Hand-over note after the visit to a logistics-centre operator.

They want a tracked inspection robot that patrols the warehouse at night and between shifts. It looks for hot spots, damaged racking and blocked aisles, and shows staff on the spot what it has found. Tracks are wanted because the route crosses dock plates and cable covers up to 50 mm high, and ramps of 1 in 8. Floors are dry, dusty concrete.

- Volume: 50 a year. It is a middle-priced product.
- Size: it passes doors 900 mm wide and rack beams 1.8 m high, parks in a bay 1.2 m long, and turns on the spot in a 1.5 m aisle with its cameras level.
- Mass: at most 220 kg without added load, because of the mezzanine lift.
- Load: 70 kg on the deck. Their add-on modules bolt to 40 mm slot-8 rails at 230 mm centres, and must fit.
- Speed: at least 1.2 m/s, also up the ramps.
- Energy: 3 hours at an average of 400 W. Their chargers are 48 V.
- Cameras: 2 kg of thermal and daylight instruments, swept 150 degrees each way and aimed from 40 down to 45 up. They must keep their aim when power fails.
- Navigation: an all-round view from above 1.3 m, over loaded floor pallets.
- Safety: an emergency stop to ISO 13850, within reach of someone at either end.
- Service: battery, fuses and tracks are reached with the deck load in place.
- Transport: by van, lashed down, and loaded with a forklift that has adjustable forks.

We are a small machine builder with our own welding, fitting and electrical assembly. Around us are the usual subcontractors for castings, forgings, mouldings, extrusions, machining, gears, sheet and plate work, printing, coatings and circuit boards, and the normal catalogue suppliers.

---

## What the route and the aisle demand

I take the robot at 193 kg, the upper end of my estimate, with 70 kg on top: 263 kg, or 2,580 N. The tracks stand 600 mm apart with 524 mm between the first and last road wheels. Three cases size the drive, at the sprocket's effective radius of 95.5 mm:

- Ramp of 1 in 8, rolling resistance 5%: (320 + 129) / 2 × 0.0955 = 21 N m per side.
- Turn on the spot, friction 1.0: 2,580 × 0.524 / (4 × 0.6) × 0.0955 = 54 N m, or 60 with rolling resistance. Without the load it is 44 N m.
- Speed: 900 degrees a second gives 1.5 m/s.

A 650 W servo motor at 3,000 rpm gives 2.07 N m. Through 15:1 at 90% that is 28 N m lasting, and 70 N m at peak. So the ramp is continuous duty, and turning is short-time duty.

## Layout choices

| Choice | Taken | Rejected, and why |
|---|---|---|
| Driven axle | Low at the rear | High at the front: the gearbox needs 48 mm round its axis, and the raked nose leaves 29 |
| Motor direction | Lengthwise, on a right-angle gearbox | Across: two 180 mm motors fill 360 of the 370 mm inside the hull before any gearbox |
| Road wheels | Sprung trailing arms | Fixed axles: each floor joint reaches the cameras, and a cable cover lifts the robot onto few wheels |
| Cabinet front | Stepped back above 685 mm | Straight: looking 50 degrees up, the dome camera's body reaches 176 mm behind the tilt axis, and the wall is 167 away |
| Head drive | Worm | Belt: needs a brake to keep its aim without power |

## Idler and ramp wheel in the same space

The belt has to rise early to climb a 50 mm cover, so a ramp wheel sits close under the front idler. Their axes are 116 mm apart and their radii add up to 148. They can overlap because the idler is only 16 mm wide and runs between the belt's two rows of guide horns, while the twin wheels run outside them with a 48 mm gap. The twin wheel's waist, radius 19, clears the idler's rim.

The belt is bought endless, with 38 core bars at a pitch of 60 mm. A ten-tooth plate pulls on the bars. Its shaft runs in two 6205 bearings. A peak pull of 733 N on the overhung sprocket puts 733 × 110.5 / 63 = 1.3 kN on the outer one. At the gearbox keyway, with 18.5 mm of shaft left, 70 N m gives 56 MPa in torsion.

The idler slides back 36 mm to free the belt. It is not sprung, so the upper run sags a little as the arms rise.

## Springs that leave the floor clear

Each spring is 9.5 mm shorter than free at ride height. At 43 N/mm that is 408 N, and the levers of 78 and 109 mm make it 290 N at the wheel. Six wheels then hold 177 kg, near the unladen mass. Full bump gives 890 N a wheel against 430 N fully laden, on average. A load behind the cabinet adds 687 × (1/6 + 321 / 1,048) = 325 N to each rear wheel, which then bears about 640 N. The arms rise 32 mm. Screw heads under the floor stand 95 mm up at ride height, so 63 mm remains at full bump. The arms' wheel ends hang lower, 77 - 20 = 57 mm above the floor.

The ramp wheel is unsprung and takes the blows. Its stub axle is 42CrMo4, with a doubler and a rib behind the hull wall. I estimate 240 MPa in the hull under a 4 kN blow, still to be tested. The axle is weaker: at its 15 mm wheel seat 4,000 × 57 / 331 = 690 MPa, before notch and nut preload, against a yield of about 750. Seat and bearings must grow before release.

## Aiming 2 kg without a brake

Pan and tilt each have a NEMA 17 stepper and a single-start worm of 50:1. At 25% efficiency, 0.32 × 50 × 0.25 = 4 N m. The worst pose is 45° down. Two kilograms centred 183 mm above the tilt axis and 25 ahead of it then need 2 × 9.81 × (0.183 + 0.025) × sin 45° = 2.9 N m, which leaves 1.1 for box, bridge and arms. These weigh about 1 kg, centred at most 80 mm ahead, and take under 0.8. The worm's lead angle is 3.6 degrees, so friction holds the load. A 625 bearing takes each worm's thrust, 4 / 0.025 = 160 N, or 5.5 / 0.025 = 220 N at the motor's peak. Pan turns on two preloaded 6004 bearings, tilt on two 6802.

## Materials and processes at 50 a year

Few pieces repay a tool, so most are cut, bent or machined. The tyre is the exception, at 1,000 a year.

| Pieces | Material | Process, and what it asks |
|---|---|---|
| Hull sides, doublers, arm plates | S355 | Laser, welded; flat outlines |
| Hull pan, deck frame, battery tray | S235 | Laser; the pan and tray are bent |
| Toothed plate | Wear steel 450 HB | Laser; flat teeth |
| Drive and tilt shafts, pivot pins, worms | C45 | Turned; worm threads hardened |
| Twin wheels, idler hubs, pan bearing parts | 6061-T6 | Turned; round shapes |
| Worm carrier, tilt housing | 6061-T6 | Milled; motor pilot or shaft bores in one block |
| Idler wheel | PA6 | Turned |
| Tyres | Natural rubber | Pressed; a rib locks into the rim |
| Fenders, deck lid, door, shelf | 5052-H32 | Laser; the fenders are bent |
| Cabinet shell | DC01, 1.52 mm | Laser, bent, welded to a tube frame |
| Lamp housings, sensor box | ASA | Printed; a flat printing face |
| Deck rails | 6063-T6 | Slotted profile, sawn |

Motors, gearboxes, dampers, worm wheels, battery, drives, computer and sensors are bought.

## Power, stop circuit and moving cables

A 48 V 35 Ah pack lies in the nose. Its 10 mm² leads feed a fuse block with three buses, so the computer stays on when the contactor opens. The front and rear stop buttons are wired in series, contact by contact. Each of the two chains feeds one torque-off input of both drives, and either alone cuts torque and sets the brakes. A chopper takes the braking energy, 0.5 × 263 × 1.5² = 296 J with the full load. In an emergency stop the torque is cut, so the motors' brakes take it instead; their maker must confirm 148 J each.

One 12-pole socket joins deck and cabinet. A four-way slip ring feeds the head's motors. The two camera network cables loop outside, which limits pan to 170 degrees each way.

## Assembly and getting back in

Weld the hull, then fit arms, drives, wheels and belts. Shelf, battery and deck follow, then the cabinet, fenders and head. The cabinet's door and rear cover come last.

Afterwards the battery slides out through the nose. A hatch behind the cabinet opens over the fuses. Fender and skirt frame come off sideways to free a track. The rail screws lie clear of the cabinet, so the deck can also be lifted with cabinet and head on it.

## Check against the brief

| Target | Verdict |
|---|---|
| 900 mm doors | Met: 806 over the handles |
| 1.8 m beams | Met: 1,491 to the lidar's top |
| 1.2 m bay | Met: 1,024 with the head level |
| 1.5 m aisle | Met for size without load: the track corners sweep 1.3 m. An aft load moves the turn's centre back, and over 120 mm of that fills the aisle; the shift has to be worked out. Turning exceeds the motors' lasting torque, and at 60 N m may take (28 / 60)² = 22% of the time. The route's share must be added up, and repeated turns are to be tested |
| 220 kg | To be weighed: estimates run from 170 to 193 |
| 70 kg, slot-8 rails at 230 | Rail size and spacing met, but only 165 mm of their length is free, behind the cabinet. A load there sits well aft, so the laden ride is to be tested. Whether a hard stop tips the robot, in reverse with this load or ahead without it, also down a 1 in 8 ramp, has to be worked out first. The operator must say how long the modules are; over 165 mm, the cabinet's foot has to shrink |
| 1.2 m/s, also on ramps | Met by calculation: 1.5 m/s, 21 of 28 N m |
| 50 mm covers | Clearance met, but only just: 57 under the arms. Climbing to be tested, once the ramp wheel's axle is stronger |
| 3 h at 400 W | Met by calculation: with a fifth held back, the pack must hold at least 3 × 400 / 0.8 = 1,500 Wh. 30 Ah would last only 2.9 h. 13 × 7 cells of 3.6 V and 5 Ah hold 1,638 Wh, for 3.3 h. Those cells are 21 mm thick; 12 by 8 of them at 22 mm take 264 × 176 of the case's 270 × 210 mm. The 48 V charge socket is on the tail, fused at 10 A; the operator must say whether the chargers stay below that and end at 13 × 4.2 = 54.6 V |
| 2 kg, aim kept | Torque met; holding to be tested |
| 150 degrees each way | Met: 170 |
| 40 down, 45 up | Met: 45 and 50 over the whole sweep. The dome is cabled, so it is bought without aerials, which would allow only 25 down beyond 110 degrees of pan. At 45 down the sensor box's corner swings 161 mm from the pan axis, with the wall 167 away, and the dome's body passes the sloping wall with 9 |
| View above 1.3 m | Met: window from 1,437. The roof aerial is a stub with its tip at 1,428, because a whip would shade about 3 degrees |
| Stop at either end | Met at the front, and at the rear with modules up to 350 mm high: one button is on the rear shoulder, and one on the cabinet's front, 1,240 up and 376 in from the tracks' front end. The head never gets above 890, so it stays clear of the front one. The rear one begins 755 up, and the rails end at 402, so a module over 353 mm high stands between it and someone behind the robot. The operator must say how high the modules are; over 350 mm, the rear button has to go further up the cabinet's back |
| ISO 13850 | To be assessed |
| Service with the load on | Met with cabinet and head on. Missed for the fuses when a module stands behind the cabinet, because it covers their hatch; one wider than 330 mm also covers fender screws. The fuses must change places with the brake chopper, behind a cover in the tail, and these screws must go where a key reaches them from the side; the room has to be worked out. A module wider than 420 mm also traps the fender, which rises 28 mm over its lamp's cable on the way out; the cable must be led so that the fender slides straight off. The model below has none of these three changes, and can't be released before they, the stronger ramp wheel axle and the dust filters are in and the tipping sum is settled |
| Van and forklift | Lashing not shown: there are four eyes, two of which move from the tail to the front for transport. Braking at 0.8 g pulls with 1.5 kN, to be checked against their rating at the straps' angle. Lifting on forks under the hull, between the tracks, is to be tested |
| Dusty floors | Missed in the cabinet: its fan and vents need filters, and the cooling has to be worked out with them |
| Findings shown on the spot | Met for the screen's place: it starts 920 up, above the head's 890. The software that shows the findings is still to come |
| Middle price | Not costed: the parts list has to be priced at 50 a year |

design.py (build123d, millimetres) builds the pieces and their assembly, and ends with product, the parts list, where each made piece names the folder of its shop programs. Its other words: bodies: what moves as one, the first standing still; joins: how the copies of a body hold; joints: a tree, each at 0 in the pose drawn; stops: copies that meet at the end of a range; loops: pins that close a linkage; couples: gears, screws, belts and cables; rolls: how it runs on the floor; springs: their two ends; order: each copy with the way it comes from, and how far; show: about six seconds of the product at work; along: threaded on before the wire is fixed; bends: pressed aside as the other moves; carries: the load of its use; yearly: how many are made in a year; spec: the ratings, loads, sizes and flows of such a product; drives: what moves each axis; tools: tool points with their payload; harnesses: wires and cables with their ends, holds and runs, cut to length; tolerances: datums, sizes and fits that matter, by piece. Part 1 of 4:

FILE: design.py
"""Tracked warehouse inspection robot: sprung crawler base, sensor cabinet and worm-driven pan-tilt head."""
import math
from collections import defaultdict
from contextlib import contextmanager

from build123d import *


X, Y, Z = Vector(1, 0, 0), Vector(0, 1, 0), Vector(0, 0, 1)
CUT = Mode.SUBTRACT
T15, T19, T23, T30, T48, T64, T79, T95 = 1.52, 1.9, 2.28, 3.04, 4.76, 6.35, 7.94, 9.53  # sheet and plate gauges
PITCH = {3: 0.5, 4: 0.7, 5: 0.8, 6: 1, 8: 1.25, 10: 1.5, 12: 1.75, 16: 2}
CLEAR = {3: 3.4, 4: 4.5, 5: 5.5, 6: 6.6, 8: 9, 10: 11}
BEARINGS = {6202: (15, 35, 11, 21.4), 6204: (20, 47, 14, 28.6), 6205: (25, 52, 15, 33.6),
            6004: (20, 42, 12, 27), 6802: (15, 24, 5, 17.9), 625: (5, 16, 5, 8.5)}  # bore, outside, width, inner ring
NIP, SLIP = 0.01, 0.005  # off the radius of a bearing's bore seat (N7), and of a shaft that parts slide onto (g6)
PANEL_HOLE = 22.3  # IEC 60947-5-1 panel hole
SIDES = (-1, 1)


def grid(us, vs):
    return [(u, v) for u in us for v in vs]


def ring(d, count, start=0):
    return [(d / 2 * math.cos(a), d / 2 * math.sin(a)) for a in (math.radians(start + 360 * k / count) for k in range(count))]


def spun(spots, angle):
    return [tuple(Vector(p).rotate(Axis.Z, angle))[:2] for p in spots]


def on_line(a, b, z):
    """The point (y, z) at that height on the line from a to b."""
    return a[0] + (b[0] - a[0]) * (z - a[1]) / (b[1] - a[1]), z


# Hull; side-view points are (y, z), and the nose points to -y
HALF, FLOOR, HULL_TOP = 190, 98, 359
INNER, DECK = HALF - T48, HULL_TOP + T30
NOSE_FOOT, NOSE_TIP, BROW = (-398, FLOOR), (-479, 334), (-445, HULL_TOP)
TAIL_FOOT, TAIL_TOP = (445, FLOOR), (470, HULL_TOP)
NOSE_SCREWS = grid((-177, 177), (24, 211)) + grid((-73, 73), (15,))  # across, up the slope
TAIL_UNITS = {"Isolator": (140, 195), "Charge socket": (-140, 195)}  # across, up the slope
DECK_BARS, DECK_OPEN, LID_HALF = (-420, -300, 262), 140, 162
RAIL_SCREWS = (*DECK_BARS, 385)  # none lies under the payload, so the deck lifts off with cabinet and head on it
HATCH_HALF, HATCH_FRONT, HATCH_SCREWS = 93, 250, grid((-70, 70), (DECK_BARS[-1], 452))  # over fuses and contactor
LID_SCREWS = grid((-150, 150), (-420, -300, 280, 445))
FENDER_SCREWS = grid((175,), (-338, -298, 262, 350))  # clear of the payload plate, so a fender comes off sideways under it
LASHING, TOWING = grid((-168, 168), (-385, 420)), grid((0,), (32, 82))  # M10 sockets in deck frame and tail; for transport the tail's two eyes go into the front sockets
WELD_NUTS = {8: (14, 6.5, 10.5, 0.9), 10: (17, 8, 12.5, 1.15)}  # DIN 929: flats, height, pilot, its height
CHOPPER_AT = (30, 150)  # inside the tail, which takes its heat: across, up the slope
CROSS_TUBES, TUBE, TUBE_Z = (-105, 290), 25.4, 234
SHELF_Z = TUBE_Z + TUBE / 2 + T48
SHELF_SCREWS = grid((-38, 38), CROSS_TUBES)
BATTERY, BATTERY_Y, PAD = (270, 210, 155), -257, 6  # on a drawer that slides out through the nose
RUNNER, RUNNER_X, DRAWER_HALF, DRAWER_SCREW = (12.7, 25.4), 100, 133, -123
DRAWER_Z = FLOOR + T30 + RUNNER[1]
BATTERY_Z, STRAP_SCREWS, STRAP_HALF = DRAWER_Z + T19, grid((-16, 16), (-123, 123)), BATTERY[1] / 2 + 0.5
TRAY_HALF, TRAY_H, PULL_OUT, PLUNGER, PLUNGER_PIN = 157.5, 25, 200, (148, -115), 4
GUIDE_TOP, GUIDE_SCREWS = DRAWER_Z + TRAY_H + 1 + T30, grid((146,), (-95, 0, 95))
GRIP_ROD, GRIP_SPAN, GRIP_OUT, GRIP_BEND, GRIP_Z = 7.938, 110, 40, 16, 85  # the drawer's handle
DECK_SOCKET = (50, 95)
RAIL, RAIL_X, RAIL_ENDS = 40, 115, (-433, 410)
RAIL_TOP, SLOT_LIP, SLOT_DEPTH = DECK + RAIL, 4.3, 12.2  # 40 x 40 profile, slot 8

# Running gear; "out" is measured from the hull's side
TRACK_OUT, TRACK_W, TRACK_T, CORD = 110, 156, 20, 7.5
LINKS, LINK, POCKET = 38, 60, (36, 26, 14)  # core bars, their pitch, and the pocket between two: mouth, floor, depth
HORN_H, HORN_W, HORN_L, IDLER_W = 18, 44, 22, 16  # idler and sprocket run between a bar's two horns, the twin wheels outside them
WHEEL_R, RIM_R, WHEEL_HALF, WHEEL_GAP, WHEEL_SEAT, WHEEL_WAIST = 57, 50, 62, 24, 41, 19
WHEEL_TUBE, IDLER_TUBE = (15.75, 19.05), (20.6, 25.4)  # bearing spacers: bore, outside
IDLER_SEATS, SPACER_OVER = (-11, 33), 0.3  # a spacer is longer than its hub between the shoulders, so the nut clamps only the inner rings
WHEEL_SPAN, IDLER_SPAN = 2 * WHEEL_SEAT + SPACER_OVER, IDLER_SEATS[1] - IDLER_SEATS[0] + SPACER_OVER
AXLE_ROOT = 1  # the radius where a stub axle steps down to its wheel, and the thrust washer's chamfer over it
TYRE_RIB, COLLAR, WHEEL_COLLAR, IDLER_COLLAR = (10, 2), 5, (12.5, 21), (16.5, 28)  # collars: bore, outside
IDLER_R, IDLER_HOLES, PLATE_BORE, PLATE_PCD, HUB_FLANGE = 91, ring(125, 10, -36), 58, 74, 20
TEETH, TOOTH, SPROCKET_T = 10, (31, 20, 12), T95  # a tooth: root, tip, height
ROOT_R = TEETH * LINK / math.tau - CORD
SPROCKET, IDLER, RAMP = (390, 170), (-410, 232), (-364, 126)
RETURN = (200, 265)
ROAD = [(y, WHEEL_R + TRACK_T) for y in (-255, 7, 269)]
ARM_AXLE, ARM_LUG, ARM_OUT, ARM_RANGE = (109, -49), (75, -26), 10, (-5, 16)  # from the pivot at ride height: a wheel drops 9 and rises 32
ARM_RELIEF, ARM_RELIEF_AT = 80, (78, 32)  # a hollow in the arm's upper edge clears the damper's spring seat at full droop
PIVOTS = [(y - ARM_AXLE[0], z - ARM_AXLE[1]) for y, z in ROAD]
DOUBLER, HULL_RIB = (-24, 32, 185), (21, 10)  # behind the ramp wheel's axle: ends and top; the rib's depth there and at the deck; 240 MPa under a blow of 4 kN
JOURNAL, PIN_FLANGE, BOSS_D, END_PLAY, THRUST_BORE = 24.97, 4, 40, 0.2, 15.5  # 25 f7, ground
BUSH_BORE, BUSH_SEAT, BUSH_L, BUSH_RIM, BUSH_FLANGE, PIVOT_CORD = 25.06, 28, 15, 35, 1.5, 2  # ISO 3547, PTFE-lined; pressed in, it closes by 0.04 and runs with 0.05
BOSS_OUT, JOURNAL_END = PIN_FLANGE + BUSH_FLANGE, TRACK_OUT - WHEEL_SEAT - BEARINGS[6202][2] - COLLAR
BOSS_L = JOURNAL_END - END_PLAY - BUSH_FLANGE - BOSS_OUT
DAMPER_L, DAMPER_LEAN, SPRING_AT, SPRING_L, SPRING_D, SPRING_WIRE = 150, 10, 32, 90, 37, 5.5
SPRING_FREE, DAMPER_TUBE, BUMP_L, REBOUND_L = 99.5, 86, 16, 4  # a wheel bears 80 N extended, 290 N at ride height and 890 N at full bump
DAMPER_TOP = (ARM_LUG[0] + DAMPER_L * math.sin(math.radians(DAMPER_LEAN)), ARM_LUG[1] + DAMPER_L * math.cos(math.radians(DAMPER_LEAN)))
DAMPER_POSTS = [(y + DAMPER_TOP[0], z + DAMPER_TOP[1]) for y, z in PIVOTS]
DAMPER_LONG, DAMPER_SHORT = ((Vector(DAMPER_TOP) - Vector(ARM_LUG).rotate(Axis.Z, angle)).length for angle in ARM_RANGE)
EYE_THREAD = 13  # ISO 7379: the M8 end of the 10 mm shoulder screw in each damper eye
POST_TAP = EYE_THREAD + 2 * PITCH[8]
DAMPER_GLAND = DAMPER_TUBE - 6
PISTON_TOP = DAMPER_GLAND - REBOUND_L - (DAMPER_LONG - DAMPER_L)
SLIDE_LEAN, SLIDE_BACK, SLIDE_ON = 10, 36, 12  # slid back, the idler frees 49 mm of track, and the horns pass its rim with 41
SLIDER_BOLTS = IDLER_HOLES[:4]  # a key reaches them through the idler; along the slide and across it
DRAW_ACROSS, DRAW_OUT, ANCHOR_AT, LUG_AT = -58, 18, -16, 16  # the draw bolt, turned from the front between hull and track
DRIVE_PILOT, DRIVE_PCD, MOTOR_IN, MOTOR_FACE, MOTOR_L, MOTOR_PCD = 70, 100, 70, 72, 180, 90
GEARBOX_SCREWS, DRIVE_SEATS, DRIVE_TUBE = ring(84, 2), (7, 55), (25.4, 31.75)
KEYS = {"Sprocket key": (8, 7, 40, 25, 4, 111), "Gearbox key": (6, 6, 32, 22, 3.5, -37)}  # DIN 6885: b, h, l, shaft, depth, out

# Fenders
SKIRT_X, FENDER_TOP, FENDER_ENDS = 389, 400, (-350, 372)
FENDER_PATH = [(SKIRT_X, 120), (SKIRT_X, 366), (359, FENDER_TOP), (224, FENDER_TOP), (192, DECK + T19), (LID_HALF + 1, DECK + T19)]
SKIRT = [(-350, 410), (-350, 359), (-186, 184, 10), (-203, 145, 5), (86, 145, 20), (302, 194, 20), (372, 232, 10), (372, 410)]
SKIRT_BACK = [(-350, 410), (-350, 349, 2), (-382, 349, 3), (-241, 185, 10), (-229, 131, 8), (95, 131, 20), (390, 208, 15), (390, 410)]
SKIRT_SLITS = [((0, 322), (37, 280)), ((-60, 322), (-4, 258)), ((-120, 322), (-45, 237)), ((128, 183), (-71, 183))]
SKIRT_LIGHT = [(-161, 323), (-245, 323), (-146, 201), (-62, 201)]
SKIRT_PANE = [(0, 333), (-270, 333), (-155, 192), (-35, 192), (58, 272)]
SKIRT_SCREW = (110, 273)
SKIRT_POSTS = grid((110, -150), (168,))  # low in the loop, out of reach of a slack upper run
SKIRT_STUDS = [(-175, 160), (300, 215)]  # flush, and painted over
HANDLES, HANDLE_SPAN, HANDLE_RISE, HANDLE_BAR = (-190, 190), 160, 26, 12  # to steady the robot and carry a fender; it is lashed by its eyes, and lifted on forks under its floor
LAMP_X, LAMP_Z, LAMP_MID, LAMP_FRONT, LAMP_FLOOR = 291.5, 352, 27, -80, -62
LAMP_SCREWS, LAMP_WAY, LAMP_CABLE = grid((-40, 40), (16,)), (215, -270, 338), 4.2

# Cabinet
CAB_HALF, CAB_FOOT, SHOULDER, NECK, ROOF = 200, RAIL_TOP + T64, 685, 838, 1383
LOW_FRONT, UP_FRONT, UP_BACK, LOW_BACK, CAB_FLANGE = -255, -112, 85, 175, 26
CAB_IN = CAB_HALF - T15
CAB_FRONT = [(LOW_FRONT, CAB_FOOT), (LOW_FRONT, SHOULDER), (UP_FRONT, NECK), (UP_FRONT, ROOF)]
CAB_BACK = [(UP_BACK, NECK), (LOW_BACK, SHOULDER), (LOW_BACK, CAB_FOOT)]
CAB_SCREWS = grid((-170, 0, 170), (LOW_FRONT + 15, LOW_BACK - 15))
PLATE_ENDS, PLATE_BOLTS = (-284, 245), grid((-RAIL_X, RAIL_X), (-270, 225))
FRAME_TUBE, FRAME_Y, RUNGS = 19.05, 40, (760, 1180)
DISPLAY, SCREEN, DISPLAY_Z, DISPLAY_DEEP = (216, 172), (181, 137), 988, 32
DISPLAY_BODY, VESA = (200, 156), grid((-37.5, 37.5), (-37.5, 37.5))  # VESA 75
DEPTH_Z, RANGER_Z, SENSOR_DEEP, SENSOR_GAP, DEPTH_PLUG = 1355, 1285, 25, 1, -36
DEPTH_SCREWS, RANGER_SCREWS = grid((-22.5, 22.5), (0,)), grid((-20, 20), (0,))
LIDAR_Y, RISER, RISER_H = -45, 104, 15
RISER_SCREWS, LIDAR_SCREWS = grid((-45, 45), (-30, 30)), grid((-24, 24), (-24, 24))
STUB_AERIAL, STUB_H, ROOF_PLUG = (143, -60), 45, (110, -60)  # the stub's tip stays below the lidar's window
FRONT_STOP = (100, 1240)  # across, above the floor; over the head's sweep
SMA_D, SMA_PITCH, SMA_NUT = 6.35, 0.706, (8, 2)  # SMA bulkhead thread 1/4-36 UNS, and its nut: flats, height
GASKET, DOOR_Y = 3, LOW_BACK + 2  # the foam is squeezed by a third
DOOR, DOOR_Z, HINGE_X, HINGE_Y, HINGES, LOCK_X = (330, 230), 548, 171, DOOR_Y + 7, (-70, 70), -128
LOCK_DEEP, LOCK_FLATS = 18.2, 20  # quarter-turn housing M22 x 18
COVER, COVER_Z = (330, 470), 1120
COVER_SCREWS = grid((-155, 155), (-220, 0, 220))
FAN, FAN_SCREWS = (-130, 560), grid((-35.75, 35.75), (-35.75, 35.75))  # 80 mm fan
RECEIVER, RECEIVER_SCREWS = (112, 436), grid((-22, 22), (0,))
CAB_WAYS = [(-165, 432), (-30, 426), (70, 426)]  # cable holes in the lower front

# Head; heights above the floor
HEAD_Y, PEDESTAL_ENDS, PEDESTAL_HALF = -422, (-428, -290), RAIL_X - RAIL / 2 - 0.5
EAR_Y, EAR_BOLTS, FACE_HOLE = -344, grid((0,), (-22, 22)), (-50, 392)
FACE_SLOTS = [((28, 420), (28, 431)), ((54, 420), (54, 431)), ((31, 384), (56, 384))]
PAN_RANGE, TILT_RANGE = (-170, 170), (-45, 50)
DOWEL, PAN_STOP_R, TILT_STOP_R = (4, 16), 43, 18  # pins stop the pan 5 degrees past its range, and the tilt 3
DISC_Z, COLUMN_Z, SPINDLE_Z, HUB_Z, TRAY_Z, DRUM_Z, HOUSING_Z, TILT_Z, BRIDGE_Z = 443, 455, 509, 517, 529, 567, 626, 653, 712
DISC_SCREWS, FOOT_SCREWS, SPINDLE_SCREWS, TRAY_SCREWS = grid((-28, 28), (12, 60)), ring(144, 4), ring(104, 4, 45), ring(64, 4)
COLUMN_R, SOCKET_Z, SOCKET_TURN, SOCKET_SEAT, SOCKET_SCREWS = 56, 483, -25, 55, grid((0,), (-11, 11))
DRUM_R, DRUM_ROOF, TRAY_FLOOR, DRUM_SCREWS = 100, 5, 6, [Vector(p) for p in ring(2, 3, 90)]
WORM_TEETH, WORM_D, WORM_HUB, WORM_MID, WORM_L, BACKLASH = 50, 16, 11, 24, 37, 0.08  # module 1
GEAR_HUB, GEAR_W, CENTRES, PAN_GEAR_Z, TILT_GEAR_X = 10, 8, (WORM_TEETH + WORM_D) / 2, 568, -42
WORM_SEAT, PLUG_L = 41, 8  # a 625 takes each worm's thrust
PLUG_OUT = WORM_SEAT + BEARINGS[625][2] + PLUG_L - WORM_MID
GEAR_HUB_R, GEAR_TIP, HEAD_KEY, KEY_FLOOR, KEY_ROOF = 14, 26.5, (5, 12), 4.5, 9.8  # DIN 6885 key 5 x 5 x 12 on a 15 shaft
PAN_KEY_Z = PAN_GEAR_Z - 7
PAN_SEATS, PAN_SHOULDER, SHAFT_NUT = (13, 23), PAN_GEAR_Z - GEAR_W / 2 - GEAR_HUB, 5  # a nut clamps the wheel on the spindle's shoulder
WAVE_Z = HUB_Z + PAN_SEATS[1] + BEARINGS[6004][2]  # under the wheel, a wave spring preloads both bearings with 100 to 170 N
STEPPER_L, NEMA17, NEMA_PILOT = 40, grid((-15.5, 15.5), (-15.5, 15.5)), 22  # NEMA 17 face
CHEEK, CARRIER_H, CARRIER_FOOT, CARRIER_X = (24.5, 29.5), 59, 10, (12, 55, 66)
CARRIER_SCREWS, CARRIER_DOWELS, RING_PLATE_SCREWS, SLIP_SCREWS = grid((49,), (-7, 16)), grid((60.5,), (-24, 24)), grid((26, 41), (-24,)), ring(22, 2, 45)
HOUSING, HOUSING_SCREWS, HOUSING_DOWELS = (124, 100, 57), grid((-12, 46), (-43, 43)), [(2, 43), (-40, -43)]
YOKE_X, YOKE_T, YOKE_SCREWS, CLIP_AT = 66, 10, (-28, 28), (20, 30)
CLIP_TURN = 155  # the arm's clip holds the camera cables above the hub cap, so they keep their bend as the head looks up
ARM_RING = (43, 2, 0.8)  # the groove round a hub cap: diameter, width, depth
TILT_SEAT, TILT_SHOULDER = HOUSING[0] / 2 - BEARINGS[6802][2], TILT_GEAR_X + GEAR_W / 2 + GEAR_HUB
TILT_SPACER = (15.1, 17.8, TILT_SEAT + TILT_GEAR_X - GEAR_W / 2)  # sets the wheel's throat in the worm's plane: bore, outside, length
SHAFT_ENDS = (YOKE_X + YOKE_T - 0.5, YOKE_X + YOKE_T + 0.2)  # the right cap clamps arm, bearing, spacer and wheel against the shoulder; the left seats on the shaft
TILT_KEYS = (-YOKE_X - 3, TILT_GEAR_X + 7, YOKE_X + 3)
BOX_HALF, BOX_ENDS, BOX_SCREWS, LENS_Z = 72, (-97, 79), grid((-36, 36), (-34, 34)), 738
BOX_Z = BRIDGE_Z + T48
LID_Z = BOX_Z + 39
BOX_POSTS = grid((-65, 65), (BOX_ENDS[0] + 7, BOX_ENDS[1] - 7))
CORE_Y, CORE_SCREWS, BOX_WAY, BOX_BOSS = -72, grid((-11, 11), (0,)), (-56, 58), 6
DOME_Y, DOME_SEAM, DOME_BALL, DOME_LOOK, DOME_SCREWS = -25, 23, 77, 15, ring(90, 3, 90)
CLIP_BORE, CLIP_REACH, TIE_RISE = 7.2, 12, 5
RISERS = {"Video": (-140, 1), "Depth camera": (-110, 2), "Range sensor": (-80, 2), "Display supply": (-45, 1), "Lidar": (40, 2), "Stop": (100, 2), "Aerial": (150, 2)}  # x, rungs tied to

# Boards: length, width, mounting holes
BOARDS = {"Vehicle board": (100, 70, grid((-45, 45), (-30, 30))), "Payload board": (130, 70, grid((-60, 60), (-30, 30))),
          "Head board": (100, 48, grid((-45, 45), (-19, 19))), "Lamp board": (120, 20, grid((-54, 54), (0,)))}
VEHICLE_BOARD, PAYLOAD_BOARD, HEAD_BOARD, SPACER = (72, -45), (-110, -165), (0, -55), 10

# Cased electrical units: size, and sockets as (plug, place on the case, way out)
UNITS = {
    "Servo drive": ((84, 140, 36), {"motor": ("MR60", (14, -70, 20), -Y), "feedback": ("Micro-Fit 2x5", (-14, -70, 20), -Y), "power": ("XT60", (-20, -45, 36), Z), "control": ("JST XH 5", (20, -45, 36), Z)}),
    "Fuse block": ((138, 70, 32), {name: ("screw", (x, y, 32), Z) for y, row in ((-24, ("battery", "drive 1", "deck", "head", "converter", "drive 2")), (24, ("isolator", None, "chopper", "contactor", None, "charge")))
                                   for x, name in zip(range(-55, 56, 22), row) if name}),
    "Contactor": ((50, 56, 50), {"main": ("screw", (-10, 0, 50), Z), "coil": ("JST XH 4", (15, 0, 50), Z)}),
    "Brake chopper": ((60, 80, 30), {"bus": ("screw", (0, -40, 20), -Y)}),
    "Converter": ((58, 110, 30), {"in": ("pluggable 5.08 2", (-14, -35, 30), Z), "out": ("pluggable 5.08 2", (14, -35, 30), Z)}),
    "Computer": ((150, 105, 62), {"hdmi": ("HDMI", (-55, 38, 62), Z), "usb 1": ("USB-A", (-25, 38, 62), Z), "usb 2": ("USB-A", (5, 38, 62), Z), "lan": ("RJ45", (50, 38, 62), Z),
                                  "usb 3": ("USB-A", (50, -38, 62), Z), "power": ("Micro-Fit 2x3", (-40, -38, 62), Z)}),
    "Router": ((110, 70, 45), {**{f"lan {k + 1}": ("RJ45", (x, y, 45), Z) for k, (x, y) in enumerate(grid((-35, -10), (18, -18)))}, "aerial": ("SMA", (40, 18, 45), Z), "power": ("Micro-Fit 2x1", (35, -18, 45), Z)}),
    "Lidar interface": ((70, 50, 28), {"lidar": ("push-pull 8", (18, -10, 28), Z), "lan": ("RJ45", (-18, 10, 28), Z), "power": ("Micro-Fit 2x1", (18, 14, 28), Z)}),
}
UNITS["Base converter"] = UNITS["Head converter"] = UNITS["Converter"]
ON_SHELF = [("Servo drive", -90, 205), ("Servo drive", 90, 205), ("Base converter", 0, 205), ("Head converter", -15, 45), ("Contactor", 76, 350), ("Fuse block", -20, 350)]
ON_PLATE = [("Computer", -85, -25), ("Router", 110, -45), ("Lidar interface", 135, 85), ("Converter", 150, -160)]


# ---------------------------------------------------------------- Sketches and features

def outline(points, r=0):
    """A face through the corners (u, v) or (u, v, radius)."""
    corners, edges = [], []
    for k, p in enumerate(points):
        here, radius = Vector(p[:2]), p[2] if len(p) > 2 else r
        a, b = ((Vector(q[:2]) - here).normalized() for q in (points[k - 1], points[(k + 1) % len(points)]))
        if radius:
            half = math.acos(a.dot(b)) / 2
            corners.append([here + a * radius / math.tan(half), here + (a + b).normalized() * (radius / math.sin(half) - radius), here + b * radius / math.tan(half)])
        else:
            corners.append([here])
    for before, corner in zip(corners[-1:] + corners, corners):
        if (corner[0] - before[-1]).length > 1e-6:
            edges.append(Edge.make_line(before[-1], corner[0]))
        if len(corner) == 3:
            edges.append(Edge.make_three_point_arc(*corner))
    return Face(Wire(edges))


def rect(u0, u1, v0, v1, r=0):
    return outline([(u0, v0), (u1, v0), (u1, v1), (u0, v1)], r)


def panel(size, r=0, at=(0, 0)):
    return rect(at[0] - size[0] / 2, at[0] + size[0] / 2, at[1] - size[1] / 2, at[1] + size[1] / 2, r)


def hexagon(flats):
    return outline(ring(flats / math.cos(math.pi / 6), 6))


def wrap(circles):
    """Where a taut band meets and leaves each of the circles (u, v, r), taken anticlockwise: two angles each."""
    leave = [math.atan2(b[1] - a[1], b[0] - a[0]) - math.acos((a[2] - b[2]) / math.dist(a[:2], b[:2])) for a, b in zip(circles, circles[1:] + circles[:1])]
    return [(leave[k - 1], leave[k - 1] + (leave[k] - leave[k - 1]) % math.tau) for k in range(len(circles))]


def rim(circle, angle):
    return Vector(circle[0] + circle[2] * math.cos(angle), circle[1] + circle[2] * math.sin(angle))


def band(circles):
    """The face inside a taut band round the circles."""
    arcs = [[rim(c, a), rim(c, (a + b) / 2), rim(c, b)] for c, (a, b) in zip(circles, wrap(circles))]
    return Face(Wire([e for k, arc in enumerate(arcs) for e in (Edge.make_line(arcs[k - 1][2], arc[0]), Edge.make_three_point_arc(*arc))]))


def slot(a, b, width):
    return band([(*a, width / 2), (*b, width / 2)])


def strip(path, t, r):
    """The section of a bent sheet: one face follows the path, the metal lies to its left, r is the inside radius."""
    points = [Vector(p) for p in path]
    ways = [(b - a).normalized() for a, b in zip(points, points[1:])]
    near, far = [], []
    for p, a, b in zip(points, ways[:1] + ways, ways + ways[-1:]):
        turn, q = a.cross(b).Z, p + Z.cross(a + b) * t / (1 + a.dot(b))
        radii = (0, 0) if abs(turn) < 1e-6 else (r + t, r) if turn > 0 else (r, r + t)
        near.append((p.X, p.Y, radii[0]))
        far.append((q.X, q.Y, radii[1]))
    return outline(near + far[::-1])


def pad(faces, start, end, plane=Plane.XY, mode=Mode.ADD):
    """Extrudes sketches on the plane, from start to end along its normal."""
    faces = faces if isinstance(faces, list) else [faces]
    extrude([plane.offset(start).location * f for f in faces], end - start, dir=plane.z_dir, mode=mode)


def along_x(faces, x0, x1, mode=Mode.ADD):
    pad(faces, x0, x1, Plane.YZ, mode)


def along_y(faces, y0, y1, mode=Mode.ADD):
    pad(faces, -y1, -y0, Plane.XZ, mode)


def pins(d, start, end, spots=((0, 0),), plane=Plane.XY, mode=Mode.ADD):
    pad([Pos(*p) * Face(Wire.make_circle(d / 2)) for p in spots], start, end, plane, mode)


def holes(d, start, end, spots=((0, 0),), plane=Plane.XY):
    pins(d, start, end, spots, plane, CUT)


def blind_taps(d, depth, spots=((0, 0),), plane=Plane.XY):
    """Tapped holes under the plane, drilled three pitches deeper."""
    holes(d, -depth, 0, spots, plane)
    holes(round(d - PITCH[d] + 0.01, 1), -depth - 3 * PITCH[d], -depth, spots, plane)


def countersinks(d, depth, spots=((0, 0),), plane=Plane.XY):
    """Clearance holes under the plane for ISO 10642 heads."""
    head, r = 1.12 * d, CLEAR[d] / 2
    cone = Solid.revolve(Plane.XZ.location * outline([(0, 0), (head, 0), (r, r - head), (r, -depth), (0, -depth)]), 360, Axis.Z)
    add([plane.location * Pos(*p) * cone for p in spots], mode=CUT)


def turned(profile, mode=Mode.ADD):
    """Revolves the corners (radius, z) about z."""
    revolve(Plane.XZ.location * outline(profile), Axis.Z, mode=mode)


def facing(at, way, x=None):
    way = Vector(way)
    return Plane(at, x_dir=x if x is not None else X if abs(way.X) < 1e-6 else Z.cross(way), z_dir=way)


def shifted(spots, by):
    return [(u + by[0], v + by[1]) for u, v in spots]


def slope(a, b, x=X):
    """The plane through the side-view line from a up to b, with v along the slope."""
    return Plane((0, *a), x_dir=x, z_dir=x.cross(Vector(0, b[0] - a[0], b[1] - a[1])))


def ears(name):
    """A cased unit's two fixing holes."""
    w, l, _ = UNITS[name][0]
    return [(10 - w / 2, -l / 2 - 6), (w / 2 - 10, l / 2 + 6)]


UNDER = Plane((0, 0, 0), x_dir=X, z_dir=-Z)
NOSE, TAIL = slope(NOSE_FOOT, NOSE_TIP), slope(TAIL_FOOT, TAIL_TOP, -X)
CHOPPER_SEAT = Plane(TAIL.from_local_coords((*CHOPPER_AT, -T30)), x_dir=TAIL.x_dir, z_dir=-TAIL.z_dir)
COLUMN_SEAT = facing((0, -SOCKET_SEAT, SOCKET_Z - COLUMN_Z), -Y)
REAR_SHOULDER, STOP_AT = slope(CAB_BACK[1], CAB_BACK[0], -X), (-90, 90)


def handle_seat(s):
    (x0, z0), (x1, z1) = FENDER_PATH[1:3]
    return Plane((s * (x0 + x1) / 2, 0, (z0 + z1) / 2), x_dir=Y, z_dir=(s * (z1 - z0), 0, x0 - x1))


def on_slide(spots):
    """Side-view points from points along the idler's slide and across it."""
    return shifted(spun(spots, SLIDE_LEAN), IDLER)


def track_wheels(more=0):
    return [(*at, r + more) for at, r in ((IDLER, IDLER_R), (RAMP, WHEEL_R), (ROAD[0], WHEEL_R), (ROAD[2], WHEEL_R), (SPROCKET, ROOT_R), (RETURN, WHEEL_R))]


def link_places():
    """Core bars and pockets in turn, evenly spaced along the cord: the point on the belt's inner face, the outward angle, and the wheel it lies on."""
    wheels, stretches = track_wheels(), []
    angles = wrap(wheels)
    for k, (wheel, (a, b)) in enumerate(zip(wheels, angles)):
        straight = rim(wheels[(k + 1) % len(wheels)], b) - rim(wheel, b)
        stretches += [((b - a) * (wheel[2] + CORD), wheel, a, b - a, Vector()), (straight.length, wheel, b, 0, straight)]
    pitch, run, places = sum(s[0] for s in stretches) / (2 * LINKS), 10, []
    for length, wheel, a, turn, straight in stretches:
        while run < length:
            angle = a + turn * run / length
            places.append((rim(wheel, angle) + straight * run / length, math.degrees(angle), wheel[:2] if turn else None))
            run += pitch
        run -= length
    return places


# ---------------------------------------------------------------- Hull

def make_hull_side():
    with BuildPart() as part:
        pad(outline([NOSE_FOOT, TAIL_FOOT, TAIL_TOP, BROW, NOSE_TIP], 5), 0, T48)
        holes(DRIVE_PILOT + 0.3, 0, T48, [SPROCKET])
        holes(CLEAR[8], 0, T48, shifted(ring(DRIVE_PCD, 4, 45), SPROCKET))
        holes(CLEAR[6], 0, T48, shifted(GEARBOX_SCREWS, SPROCKET))
        holes(10.6, 0, T48, on_slide(SLIDER_BOLTS))
        holes(16.3, 0, T48, PIVOTS + [RETURN])
        holes(12.3, 0, T48, DAMPER_POSTS)
        holes(CLEAR[10], 0, T48, SKIRT_POSTS)
        holes(12, 0, T48, [LAMP_WAY[1:]])  # M12 x 1.5
    return part.part


def make_hull_doubler():
    with BuildPart() as part:
        pad(rect(RAMP[0] + DOUBLER[0], RAMP[0] + DOUBLER[1], FLOOR + T30, DOUBLER[2], 3), 0, T79)
        holes(16.6, 0, T79, [RAMP])
    return part.part


def make_hull_rib():  # leads the ramp wheel's moment from the doubler into floor and deck frame
    (deep, slim), foot, top = HULL_RIB, FLOOR + T30, HULL_TOP - T64
    with BuildPart() as part:
        pad(outline([(0, foot), (deep, foot, 2), (deep, DOUBLER[2]), (slim, top, 2), (0, top)]), -T95 / 2, T95 / 2)
    return part.part


def make_hull_pan():
    with BuildPart() as part:
        along_x(strip([on_line(NOSE_FOOT, NOSE_TIP, 324), NOSE_FOOT, TAIL_FOOT, on_line(TAIL_FOOT, TAIL_TOP, HULL_TOP - T64 - 0.4)], T30, 3.5), -INNER, INNER)
        pad(rect(-TRAY_HALF - 2.5, TRAY_HALF + 2.5, 25, 218, 8), -T30, 0, NOSE, CUT)  # service opening behind the nose panel
        holes(6.4, -T30, 0, NOSE_SCREWS, NOSE)
        holes(PANEL_HOLE, -T30, 0, TAIL_UNITS.values(), TAIL)
        holes(WELD_NUTS[10][2] + 0.1, -T30, 0, TOWING, TAIL)
        holes(CLEAR[4], -T30, 0, ears("Brake chopper"), CHOPPER_SEAT)
        holes(CLEAR[5], FLOOR, FLOOR + T30, shifted(GUIDE_SCREWS + spun(GUIDE_SCREWS, 180), (0, BATTERY_Y)))
    return part.part


def make_deck_frame():
    with BuildPart() as part:
        pad(rect(-INNER, INNER, BROW[0] + 2, TAIL_TOP[0] - 1, 2), 0, T64)
        pad([rect(-DECK_OPEN, DECK_OPEN, a + 15, b - 15, 10) for a, b in zip(DECK_BARS, DECK_BARS[1:])], 0, T64, mode=CUT)
        pad(rect(10 - HATCH_HALF, HATCH_HALF - 10, DECK_BARS[-1] + 15, HATCH_SCREWS[-1][1] - 12, 10), 0, T64, mode=CUT)
        holes(5, 0, T64, LID_SCREWS + HATCH_SCREWS + [(s * x, y) for s in SIDES for x, y in FENDER_SCREWS])
        holes(6, 0, T64, grid((-RAIL_X, RAIL_X), RAIL_SCREWS))
        holes(WELD_NUTS[10][2] + 0.1, 0, T64, LASHING)
    return part.part


def make_cross_tube():
    with BuildPart() as part:
        along_x(panel((TUBE, TUBE), T48 + 1), -INNER, INNER)
        along_x(panel((TUBE - 2 * T48, TUBE - 2 * T48), 1), -INNER, INNER, CUT)
        holes(4, 0, TUBE / 2, {(x, 0) for x, _ in SHELF_SCREWS})
    return part.part


def make_nose_panel():
    with BuildPart() as part:
        along_x(strip([NOSE_FOOT, NOSE_TIP, BROW], T19, 2), -HALF, HALF)
        holes(CLEAR[5], 0, T19, NOSE_SCREWS, NOSE)
    return part.part


def make_deck_lid():
    with BuildPart() as part:
        front, (y0, y1), back = BROW[0] + 0.5, (FENDER_ENDS[0] - 1, SKIRT_BACK[-1][0] + 1), TAIL_TOP[0]
        edge = [(HALF, front), (HALF, y0), (LID_HALF, y0), (LID_HALF, y1), (HALF, y1), (HALF, back), (HATCH_HALF + 0.5, back), (HATCH_HALF + 0.5, HATCH_FRONT - 0.5)]
        pad(outline(edge + [(-x, y) for x, y in edge[::-1]], 2), 0, T30)
        holes(CLEAR[5], 0, T30, LID_SCREWS)
        holes(7, 0, T30, grid((-RAIL_X, RAIL_X), RAIL_SCREWS))
        holes(12, 0, T30, LASHING)
        holes(PANEL_HOLE, 0, T30, [DECK_SOCKET])
    return part.part


def make_deck_hatch():
    with BuildPart() as part:
        pad(rect(-HATCH_HALF, HATCH_HALF, HATCH_FRONT, TAIL_TOP[0], 2), 0, T30)
        holes(CLEAR[5], 0, T30, HATCH_SCREWS)
    return part.part


def make_battery_tray():  # its flanges run under the guides' lips
    w, h, (x, y) = BATTERY[0] / 2 + 0.6 + T19, TRAY_H - T19, PLUNGER
    with BuildPart() as part:
        along_y(strip([(-TRAY_HALF, h), (-w, h), (-w, 0), (w, 0), (w, h), (TRAY_HALF, h)], T19, 2), -DRAWER_HALF, DRAWER_HALF)
        pad([outline([(s * TRAY_HALF, DRAWER_HALF - 20), (s * TRAY_HALF, DRAWER_HALF), (s * (TRAY_HALF - 6), DRAWER_HALF)]) for s in SIDES], h, TRAY_H, mode=CUT)  # lead-in
        pad(slot((x, y - 2), (x, y + PULL_OUT), PLUNGER_PIN + 3), h, TRAY_H, mode=CUT)  # its end meets the plunger when the drawer is out
        holes(6.4, 0, T19, STRAP_SCREWS)
        holes(7.5, 0, T19, grid((-RUNNER_X, RUNNER_X), (DRAWER_SCREW,)))
    return part.part


def make_drawer_runner():
    with BuildPart() as part:
        along_y(panel(RUNNER), -DRAWER_HALF, DRAWER_HALF)
        blind_taps(6, 13, [(0, DRAWER_SCREW)], Plane.XY.offset(RUNNER[1] / 2))
    return part.part


def make_drawer_guide():
    web, floor = TRAY_HALF + 1 + T30, FLOOR + T30
    with BuildPart() as part:
        along_y(strip([(web - 25, floor), (web, floor), (web, GUIDE_TOP), (web - 22, GUIDE_TOP)], T30, 3), 8 - DRAWER_HALF, DRAWER_HALF - 8)
        holes(6.4, floor, floor + T30, GUIDE_SCREWS)
        holes(8, GUIDE_TOP - T30, GUIDE_TOP, [PLUNGER])  # M8 x 1
        holes(25, web - T30, web, [(s * (RAMP[0] - BATTERY_Y), RAMP[1]) for s in SIDES], Plane.YZ)  # clears the nut of the ramp wheel's axle
    return part.part


def make_drawer_handle():
    with BuildLine() as path:
        FilletPolyline((0, -GRIP_SPAN / 2), (GRIP_OUT, -GRIP_SPAN / 2), (GRIP_OUT, GRIP_SPAN / 2), (0, GRIP_SPAN / 2), radius=GRIP_BEND)
    with BuildPart() as part:
        sweep(Face(Wire.make_circle(GRIP_ROD / 2, facing((0, -GRIP_SPAN / 2, 0), X))), path.line)
    return part.part


def make_battery_strap():
    l, h = STRAP_HALF, BATTERY[2] + PAD - 2
    with BuildPart() as part:
        along_x(strip([(-l - 28, 0), (-l, 0), (-l, h), (l, h), (l, 0), (l + 28, 0)], T19, 2), -25, 25)
        holes(6.5, 0, T19, STRAP_SCREWS)
    return part.part


def make_battery_pad():  # squeezed by a third under the strap
    with BuildPart() as part:
        pad(panel((50, 170), 4), 0, PAD)
    return part.part


def make_shelf():
    with BuildPart() as part:
        front, rear = CROSS_TUBES[0] - 13, CROSS_TUBES[1] + 13
        edge = [(52, 116), (136, 116), (136, rear), (104, rear), (104, 402)]  # the motor cables come up ahead of it
        pad(outline([(-52, front), (128, front), (128, 0), (52, 0)] + edge + [(-x, y) for x, y in edge[::-1]], 6), -T48, 0)
        holes(5.2, -T48, 0, SHELF_SCREWS)
        holes(4, -T48, 0, [p for name, *at in ON_SHELF for p in shifted(ears(name), at)])
        holes(3, -T48, 0, shifted(BOARDS["Vehicle board"][2], VEHICLE_BOARD))
    return part.part


def rail_section():
    """The profile's outline and its five voids."""
    h, lip, floor = RAIL / 2, RAIL / 2 - SLOT_LIP, RAIL / 2 - SLOT_DEPTH
    half = [(h - 1.5, h), (4.1, h), (4.1, lip), (10, lip), (10, 12.4), (5.4, floor)]
    quarter = lambda points, k: [tuple(Vector(p).rotate(Axis.Z, 90 * k))[:2] for p in points]
    corner = [(12.4, 12.4), (17.4, 12.4), (17.4, 17.4), (12.4, 17.4)]
    return [p for k in range(4) for p in quarter(half + [(-u, v) for u, v in half[::-1]], k)], [ring(6.8, 12)] + [quarter(corner, k) for k in range(4)]


def make_deck_rail():
    skin, voids = rail_section()
    with BuildPart() as part:
        along_y(outline(skin), *RAIL_ENDS)
        along_y([outline(v) for v in voids], *RAIL_ENDS, CUT)
        holes(7, -RAIL / 2, RAIL / 2, grid((0,), RAIL_SCREWS))
        holes(11, RAIL / 2 - SLOT_DEPTH, RAIL / 2, grid((0,), RAIL_SCREWS))
    return part.part


# ---------------------------------------------------------------- Running gear

def make_track():  # bought: endless, with steel cords outside its core bars; drawn as it lies on the wheels
    foot, tip = rect(-HORN_L / 2, HORN_L / 2, IDLER_W / 2 + 0.5, HORN_W / 2 + 1), rect(5 - HORN_L / 2, HORN_L / 2 - 5, IDLER_W / 2 + 2, HORN_W / 2 - 3)
    horn = Solid.make_loft([(Plane.YZ.offset(x).location * f).outer_wire() for x, f in ((3, foot), (-HORN_H, tip))], True)
    sipe = outline([(TRACK_T + 1, -4), (TRACK_T + 1, 4), (TRACK_T - 1.5, 2), (TRACK_T - 1.5, -2)])
    mouth, floor, depth = POCKET
    pocket = outline([(-4, -mouth / 2), (0, -mouth / 2), (depth, -floor / 2), (depth, floor / 2), (0, mouth / 2), (-4, mouth / 2)])
    places = [Pos(at) * Rot(Z=angle) for at, angle, _ in link_places()]
    with BuildPart() as part:
        pad(band(track_wheels(TRACK_T)), -TRACK_W / 2, TRACK_W / 2)
        chamfer(part.edges().filter_by(Plane.XY), 4)
        pad(band(track_wheels()), -TRACK_W / 2, TRACK_W / 2, mode=CUT)
        pad([p * sipe for p in places[1::2]], -TRACK_W / 2, TRACK_W / 2, mode=CUT)
        pad([p * pocket for p in places[1::2]], -IDLER_W / 2, IDLER_W / 2, mode=CUT)
        add([p * Rot(X=turn) * horn for p in places[::2] for turn in (0, 180)])
    return part.part


def tyre_groove():
    """The groove for a tyre's rib: its two sides and its root radius."""
    mid = (WHEEL_GAP + WHEEL_HALF) / 2
    return mid - TYRE_RIB[0] / 2, mid + TYRE_RIB[0] / 2, RIM_R - TYRE_RIB[1]


def make_twin_wheel():
    face, seat, (a, b, root) = WHEEL_HALF, WHEEL_SEAT, tyre_groove()
    half = [(WHEEL_WAIST, WHEEL_GAP), (RIM_R, WHEEL_GAP), (RIM_R, a), (root, a), (root, b), (RIM_R, b), (RIM_R, face - 1), (RIM_R - 1, face), (45, face), (40, face - 6),
            (29, face - 6), (27, seat + 11), (18, seat + 11), (17.5 - NIP, seat + 10.5), (17.5 - NIP, seat), (15, seat), (15, seat - 2), (12.5, seat - 2)]
    with BuildPart() as part:
        turned(half + [(r, -z) for r, z in half[::-1]])
    return part.part


def make_tyre():
    w, bore, rib = (WHEEL_HALF - WHEEL_GAP) / 2 - 1, RIM_R + 0.02, TYRE_RIB[0] / 2 - 0.1
    half = [(WHEEL_R, w, 3), (bore, w), (bore, rib), (bore - TYRE_RIB[1] + 0.1, rib)]
    with BuildPart() as part:
        turned(half + [(r, -z, *more) for r, z, *more in half[::-1]])
    return part.part


def sleeve(bore, outside, length):
    with BuildPart() as part:
        pins(outside, 0, length)
        holes(bore, 0, length)
    return part.part


def make_wheel_spacer():
    return sleeve(*WHEEL_TUBE, WHEEL_SPAN)


def collar(bore, outside):
    """It lies between a nut and a bearing's inner ring."""
    a, b = bore / 2, outside / 2
    with BuildPart() as part:
        turned([(a, 0), (b, 0), (b, COLLAR - 0.5), (b - 0.5, COLLAR), (a, COLLAR)])
    return part.part


def make_wheel_collar():
    return collar(*WHEEL_COLLAR)


def make_idler_collar():
    return collar(*IDLER_COLLAR)


def stud(d, shoulder, end):
    """The profile of a threaded end, from its shoulder to the axis."""
    lead = math.copysign(0.7 * PITCH[d], end - shoulder)
    return [(d / 2, shoulder), (d / 2, end - lead), (d / 2 - abs(lead), end), (0, end)]


def wheel_journal(shoulder_r, a=JOURNAL_END + COLLAR, root=0):
    """The end of an axle that carries a twin wheel: a shoulder at a, a 15 mm seat for two 6202, and M12."""
    b = TRACK_OUT + WHEEL_SEAT + 11
    return [(shoulder_r, a - 0.5), (shoulder_r - 0.5, a), (7.5 - SLIP, a, root), (7.5 - SLIP, b - 1.5), (7, b - 1), *stud(12, b - 1, b + COLLAR + 17)]


def pivot_foot(wall, journal):
    """The M16 foot and the flange of an arm's pivot, up to the root of its journal."""
    return [*stud(16, 0, -round(wall + 22))[::-1], (BOSS_D / 2, 0), (BOSS_D / 2, PIN_FLANGE), (journal / 2, PIN_FLANGE, 0.8)]


def make_stub_axle(journal=JOURNAL):  # of bar sold quenched and tempered; like the pivot pin, it is held by two nuts on its tip while its foot is tightened
    with BuildPart() as part:
        turned(pivot_foot(T48 + T79, journal) + wheel_journal(journal / 2, JOURNAL_END, AXLE_ROOT))
    return part.part


def make_pivot_pin(journal=JOURNAL):
    r, a, b = journal / 2, JOURNAL_END, JOURNAL_END + COLLAR
    with BuildPart() as part:
        turned(pivot_foot(T48, journal) + [(r, a - 0.5), (r - 0.5, a), (7.5, a), (7.5, b - 3), (7, b - 2.5), *stud(12, b - 2.5, b + 17)])
    return part.part


def make_thrust_washer():  # clamped on the end of a pivot's journal, it takes the arm's side thrust
    r, hub, bore = BOSS_D / 2, WHEEL_COLLAR[1] / 2, THRUST_BORE / 2
    with BuildPart() as part:
        turned([(bore, AXLE_ROOT), (bore + AXLE_ROOT, 0), (r, 0), (r, COLLAR - 1.5), (r - 0.5, COLLAR - 1), (hub, COLLAR - 1), (hub, COLLAR), (bore, COLLAR)])
    return part.part


def make_swing_arm():
    with BuildPart() as part:
        pad(band([(0, 0, 28), (*ARM_AXLE, 20)]), 0, T95)
        holes(BOSS_D + 0.2, 0, T95)
        holes(18.2, 0, T95, [ARM_AXLE])
        holes(8, 0, T95, [ARM_LUG])
        holes(ARM_RELIEF, 0, T95, [ARM_RELIEF_AT])
    return part.part


def make_arm_boss(bore=BUSH_SEAT):
    step, r, mouth, skin = ARM_OUT - BOSS_OUT, bore / 2, BUSH_SEAT / 2 + 1, BOSS_D / 2
    with BuildPart() as part:
        turned([(mouth, 0), (skin + 1.5, 0), (skin + 1.5, step), (skin, step), (skin, BOSS_L - 0.5), (skin - 0.5, BOSS_L), (mouth, BOSS_L), (r, BOSS_L - mouth + r), (r, mouth - r)])
    return part.part


def make_arm_axle():
    with BuildPart() as part:
        turned([(0, ARM_OUT), (8, ARM_OUT), (9, ARM_OUT + 1), (9, ARM_OUT + T95), (12, ARM_OUT + T95), (12, 50), (10, 54)] + wheel_journal(10))
    return part.part


def make_damper_post():
    top = ARM_OUT + T95
    with BuildPart() as part:
        turned([*stud(12, 0, -22)[::-1], (12, 0), (12, top - 1), (11, top), (0, top)])
        blind_taps(8, POST_TAP, plane=Plane.XY.offset(top))
        holes(4, 7, 12, [(0, 8)], Plane.YZ)  # for a hook spanner
    return part.part


def make_spring():
    return sleeve(SPRING_D - 2 * SPRING_WIRE, SPRING_D, SPRING_L)


def make_preload_ring():  # M24 x 1.5
    with BuildPart() as part:
        turned([(12, 0), (18, 0), (18.5, 0.5), (18.5, 7.5), (18, 8), (12, 8)])
        drilled = Solid.revolve(Plane.XZ.location * outline([(0, 13.8), (2, 15), (2, 19), (0, 19)]), 360, Axis.Z)
        add([facing((0, 0, 4), way).location * drilled for way in ring(2, 4)], mode=CUT)  # for a hook spanner
    return part.part


def make_toothed_plate():  # the track lies on its roots, and its teeth pull on the core bars
    root, tip, high = TOOTH
    tooth = outline([(ROOT_R - 3, -root / 2 - 1), (ROOT_R + high, -tip / 2, 5), (ROOT_R + high, tip / 2, 5), (ROOT_R - 3, root / 2 + 1)])
    with BuildPart() as part:
        pins(2 * ROOT_R, 0, SPROCKET_T)
        pad([Rot(Z=360 * k / TEETH) * tooth for k in range(TEETH)], 0, SPROCKET_T)
        holes(PLATE_BORE + 0.3, 0, SPROCKET_T)
        holes(24, 0, SPROCKET_T, ring(122, TEETH))
        holes(CLEAR[6], 0, SPROCKET_T, ring(PLATE_PCD, 5))
    return part.part


def hub_skin(start, inner, outer, end):
    """The outside of a hub whose flange runs from inner to outer, about the track's middle."""
    r = PLATE_BORE / 2
    return [(r - 1, start), (r, start + 1), (r, inner), (44, inner), (44, outer), (r, outer), (r, end - 1), (r - 1, end)]


def make_sprocket_hub():
    with BuildPart() as part:
        turned(hub_skin(-25, -HUB_FLANGE, -SPROCKET_T / 2, 28) + [(13, 28), (12.5, 27.5), (12.5, -24), (13.5, -25)])
        pad(rect(0, 15.8, -4, 4), -25, 28, mode=CUT)  # DIN 6885 keyway
        holes(6, -HUB_FLANGE, -SPROCKET_T / 2, ring(PLATE_PCD, 5))
    return part.part


def make_idler_hub():
    seat, (a, b) = 23.5 - NIP, IDLER_SEATS
    with BuildPart() as part:
        turned(hub_skin(-26, -HUB_FLANGE, -IDLER_W / 2, 48) + [(24, 48), (seat, 47.5), (seat, b), (20, b), (20, a), (seat, a), (seat, -25.5), (24, -26)])
        holes(6, -HUB_FLANGE, -IDLER_W / 2, ring(PLATE_PCD, 5))
    return part.part


def make_idler_wheel():
    r, w = PLATE_BORE / 2 + 0.1, IDLER_W / 2
    with BuildPart() as part:
        turned([(r, -w), (IDLER_R - 1, -w), (IDLER_R, 1 - w), (IDLER_R, w - 1), (IDLER_R - 1, w), (r, w)])
        holes(CLEAR[6], -w, w, ring(PLATE_PCD, 5))
        holes(22, -w, w, IDLER_HOLES)
    return part.part


def make_idler_spacer():
    return sleeve(*IDLER_TUBE, IDLER_SPAN)


def make_idler_axle():
    a, b = TRACK_OUT - 25, TRACK_OUT + 47
    with BuildPart() as part:
        turned([(0, 3), (11, 3), (12, 4), (12, T95), (15.5, T95), (15.5, a - 8), (13.5, a - 4), (13.5, a), (10 - SLIP, a), (10 - SLIP, b - 1.5), (9.5, b - 1), *stud(16, b - 1, b + COLLAR + 22)])
    return part.part


def make_idler_slider():
    low = DRAW_ACROSS - 13
    with BuildPart() as part:
        pad(outline([(-22, -16, 20), (12, -50), (12, low), (40, low), (74, -48), (86, -10), (86, 10), (74, 48), (42, 71), (-30, 71, 10)], 4), 0, T95)
        holes(24.2, 0, T95)
        pad([slot((u - SLIDE_BACK, v), (u + SLIDE_ON, v), CLEAR[8]) for u, v in SLIDER_BOLTS], 0, T95, mode=CUT)
    return part.part


def draw_eye(foot, hole):
    with BuildPart() as part:
        pad(outline([(foot - DRAW_OUT, -11), (11, -11, 4), (11, 11, 4), (foot - DRAW_OUT, 11)]), 0, T95)
        holes(hole, 0, T95)
    return part.part


def make_draw_anchor():  # on the hull
    return draw_eye(0, CLEAR[8])


def make_draw_lug():  # on the slider, M8
    return draw_eye(T95, 8)

def make_drive_housing():  # the outboard bearing is pressed in (N7), the inboard one floats (H7)
    r, seat, (a, b) = DRIVE_PILOT / 2 - 0.02, 26 - NIP, DRIVE_SEATS
    with BuildPart() as part:
        turned([(26.5, -8), (r - 1, -8), (r, -7), (r, 0), (60, 0), (60, 9), (59, 10), (34, 10, 2), (34, 78), (33, 79),
                (27, 79), (seat, 78), (seat, b), (23, b), (23, a + 0.2), (26, a + 0.2), (26, -7.5)])
        holes(CLEAR[8], 0, 10, ring(DRIVE_PCD, 4, 45))
        holes(11.5, 0, 10, GEARBOX_SCREWS)  # over the heads of the gearbox's own screws
    return part.part


def make_drive_spacer():  # between the inner rings
    return sleeve(*DRIVE_TUBE, DRIVE_SEATS[1] - DRIVE_SEATS[0])


def key_face(name):
    b, _, l, *_ = KEYS[name]
    return slot((0, (b - l) / 2), (0, (l - b) / 2), b)


def make_drive_shaft():
    hub, seat, (a, b) = TRACK_OUT - 25, 12.5 + NIP / 2, DRIVE_SEATS  # k6, relieved between the seats
    with BuildPart() as part:
        turned([(0, -58), (10, -58), (10.99, -57), (10.99, -13), (12, -13), (seat, -12.5), (seat, -9.3), (11.95, -9.3), (11.95, -8), (seat, -8), (seat, a), (12.25, a), (12.25, b), (seat, b),
                (seat, 70), (15.5, 70), (16, 71), (16, hub - 2), (15.4, hub), (12.5 - SLIP, hub), (12.5 - SLIP, hub + 51), (11.5, hub + 52), (0, hub + 52)])
        for name, (_, _, _, d, depth, at) in KEYS.items():
            along_x(Pos(0, at) * key_face(name), d / 2 - depth, d, CUT)
        blind_taps(8, 18, plane=Plane.XY.offset(hub + 52))
    return part.part


def make_end_washer():
    return sleeve(CLEAR[8], 40, T48)


# ---------------------------------------------------------------- Fenders

def skirt_frame(s):
    x = SKIRT_X - T19
    with BuildPart() as part:
        along_y(strip([(x, 120), (x, DECK), (LID_HALF + 1, DECK)], T30, 4), -400, 400)
        along_x(outline(SKIRT_BACK), 0, SKIRT_X, Mode.INTERSECT)
        along_x(Face(outline(SKIRT_PANE, 6).outer_wire().offset_2d(0.6)), x - T30, x, CUT)
        along_x(slot(*SKIRT_SLITS[3], 7), x - T30, x, CUT)
        holes(6.5, HULL_TOP, DECK, FENDER_SCREWS)
        holes(20, HULL_TOP, DECK, [LAMP_WAY[:2]])
        holes(5.4, x - T30, x, [SKIRT_SCREW], Plane.YZ)
        holes(6.5, x - T30, x, SKIRT_STUDS, Plane.YZ)
        countersinks(4, T30, SKIRT_POSTS, Plane.YZ.offset(x))
        if s < 0:
            mirror(about=Plane.YZ, mode=Mode.REPLACE)
    return part.part


def make_left_skirt_frame():
    return skirt_frame(1)


def make_right_skirt_frame():
    return skirt_frame(-1)


def fender(s):
    with BuildPart() as part:
        along_y(strip(FENDER_PATH, T19, 2), *FENDER_ENDS)
        along_x(outline(SKIRT), 0, SKIRT_X + 1, Mode.INTERSECT)
        along_x([slot(a, b, 8 if a[1] != b[1] else 5) for a, b in SKIRT_SLITS] + [outline(SKIRT_LIGHT, 5)], SKIRT_X - T19, SKIRT_X, CUT)
        holes(5.2, SKIRT_X - T19, SKIRT_X, [SKIRT_SCREW], Plane.YZ)
        holes(5, SKIRT_X - T19, SKIRT_X, SKIRT_STUDS, Plane.YZ)
        holes(6.5, DECK, DECK + T19, FENDER_SCREWS)
        holes(CLEAR[3], FENDER_TOP - T19, FENDER_TOP, shifted(LAMP_SCREWS, (LAMP_X, FENDER_ENDS[0])))
        holes(CLEAR[6], -T19, 0, [(y + k * HANDLE_SPAN / 2, 0) for y in HANDLES for k in SIDES], handle_seat(1))
        if s < 0:
            mirror(about=Plane.YZ, mode=Mode.REPLACE)
    return part.part


def make_left_fender():
    return fender(1)


def make_right_fender():
    return fender(-1)


def make_skirt_pane():
    with BuildPart() as part:
        pad(outline(SKIRT_PANE, 6), 0, 3)
    return part.part


def make_type_plate():
    with BuildPart() as part:
        pad(rect(137, 338, 288, 325, 3), 0, 0.76)
    return part.part


def make_skirt_post():  # carries the skirt
    length = SKIRT_X - T19 - T30 - HALF
    with BuildPart() as part:
        turned([(0, 0), (15.875, 0), (15.875, 25), (9, 75), (9, length), (0, length)])
        blind_taps(10, 23, plane=UNDER)
        blind_taps(4, 11, plane=Plane.XY.offset(length))
    return part.part


def make_lamp_housing():
    wide, narrow, top = SKIRT_X - LAMP_X, FENDER_PATH[2][0] - LAMP_X, FENDER_TOP - LAMP_Z
    with BuildPart() as part:
        along_y(outline([(-wide, 0), (wide, 0), (wide, 14), (narrow, top), (-narrow, top), (-wide, 14)], 2), -92, 0)
        along_x(outline([(0, 0), (0, top), (LAMP_FRONT + 14, top), (LAMP_FRONT, top - 3), (LAMP_FRONT, 11), (-92, 7), (-92, 0)]), -wide, wide, Mode.INTERSECT)
        along_x(outline([(0, 11), (26, 37), (26, top - T19), (0, top - T19)]), -55, 55)  # tongue inside the fender
        along_y(panel((131, 29), 2, (0, LAMP_MID)), LAMP_FRONT, LAMP_FRONT + 5, CUT)
        along_y([outline([(s * 69, 14), (s * 92, 14), (s * 76, 32), (s * 69, 32)], 1.5) for s in SIDES], LAMP_FRONT, LAMP_FRONT + 1.5, CUT)  # a sunk panel at each side of the lens
        along_y(panel((124, 23), 2, (0, LAMP_MID)), LAMP_FRONT, LAMP_FLOOR, CUT)
        along_y(outline(shifted(ring(19, 4), (0, LAMP_MID))), LAMP_FLOOR, 28, CUT)  # way for the lead
        holes(2.3, -LAMP_FLOOR - 10, -LAMP_FLOOR, shifted(BOARDS["Lamp board"][2], (0, LAMP_MID)), Plane.XZ)
        holes(2.3, top - 12, top, LAMP_SCREWS)
    return part.part


def make_lamp_lens():
    with BuildPart() as part:
        pad(panel((130.4, 28.4), 2), 0, 3)
    return part.part


def make_lamp_bezel():
    with BuildPart() as part:
        pad(panel((130.4, 28.4), 2), 0, 2)
        pad([panel((46, 18), 3, (s * 31, 0)) for s in SIDES], 0, 2, mode=CUT)
    return part.part


# ---------------------------------------------------------------- Cabinet

def make_payload_plate():
    with BuildPart() as part:
        pad(rect(-CAB_HALF, CAB_HALF, *PLATE_ENDS, 8), -T64, 0)
        holes(CLEAR[8], -T64, 0, PLATE_BOLTS)
        holes(6.5, -T64, 0, CAB_SCREWS)
        holes(60, -T64, 0, [DECK_SOCKET])
        holes(4, -T64, 0, [p for name, *at in ON_PLATE for p in shifted(ears(name), at)])
        holes(3, -T64, 0, shifted(BOARDS["Payload board"][2], PAYLOAD_BOARD))
    return part.part
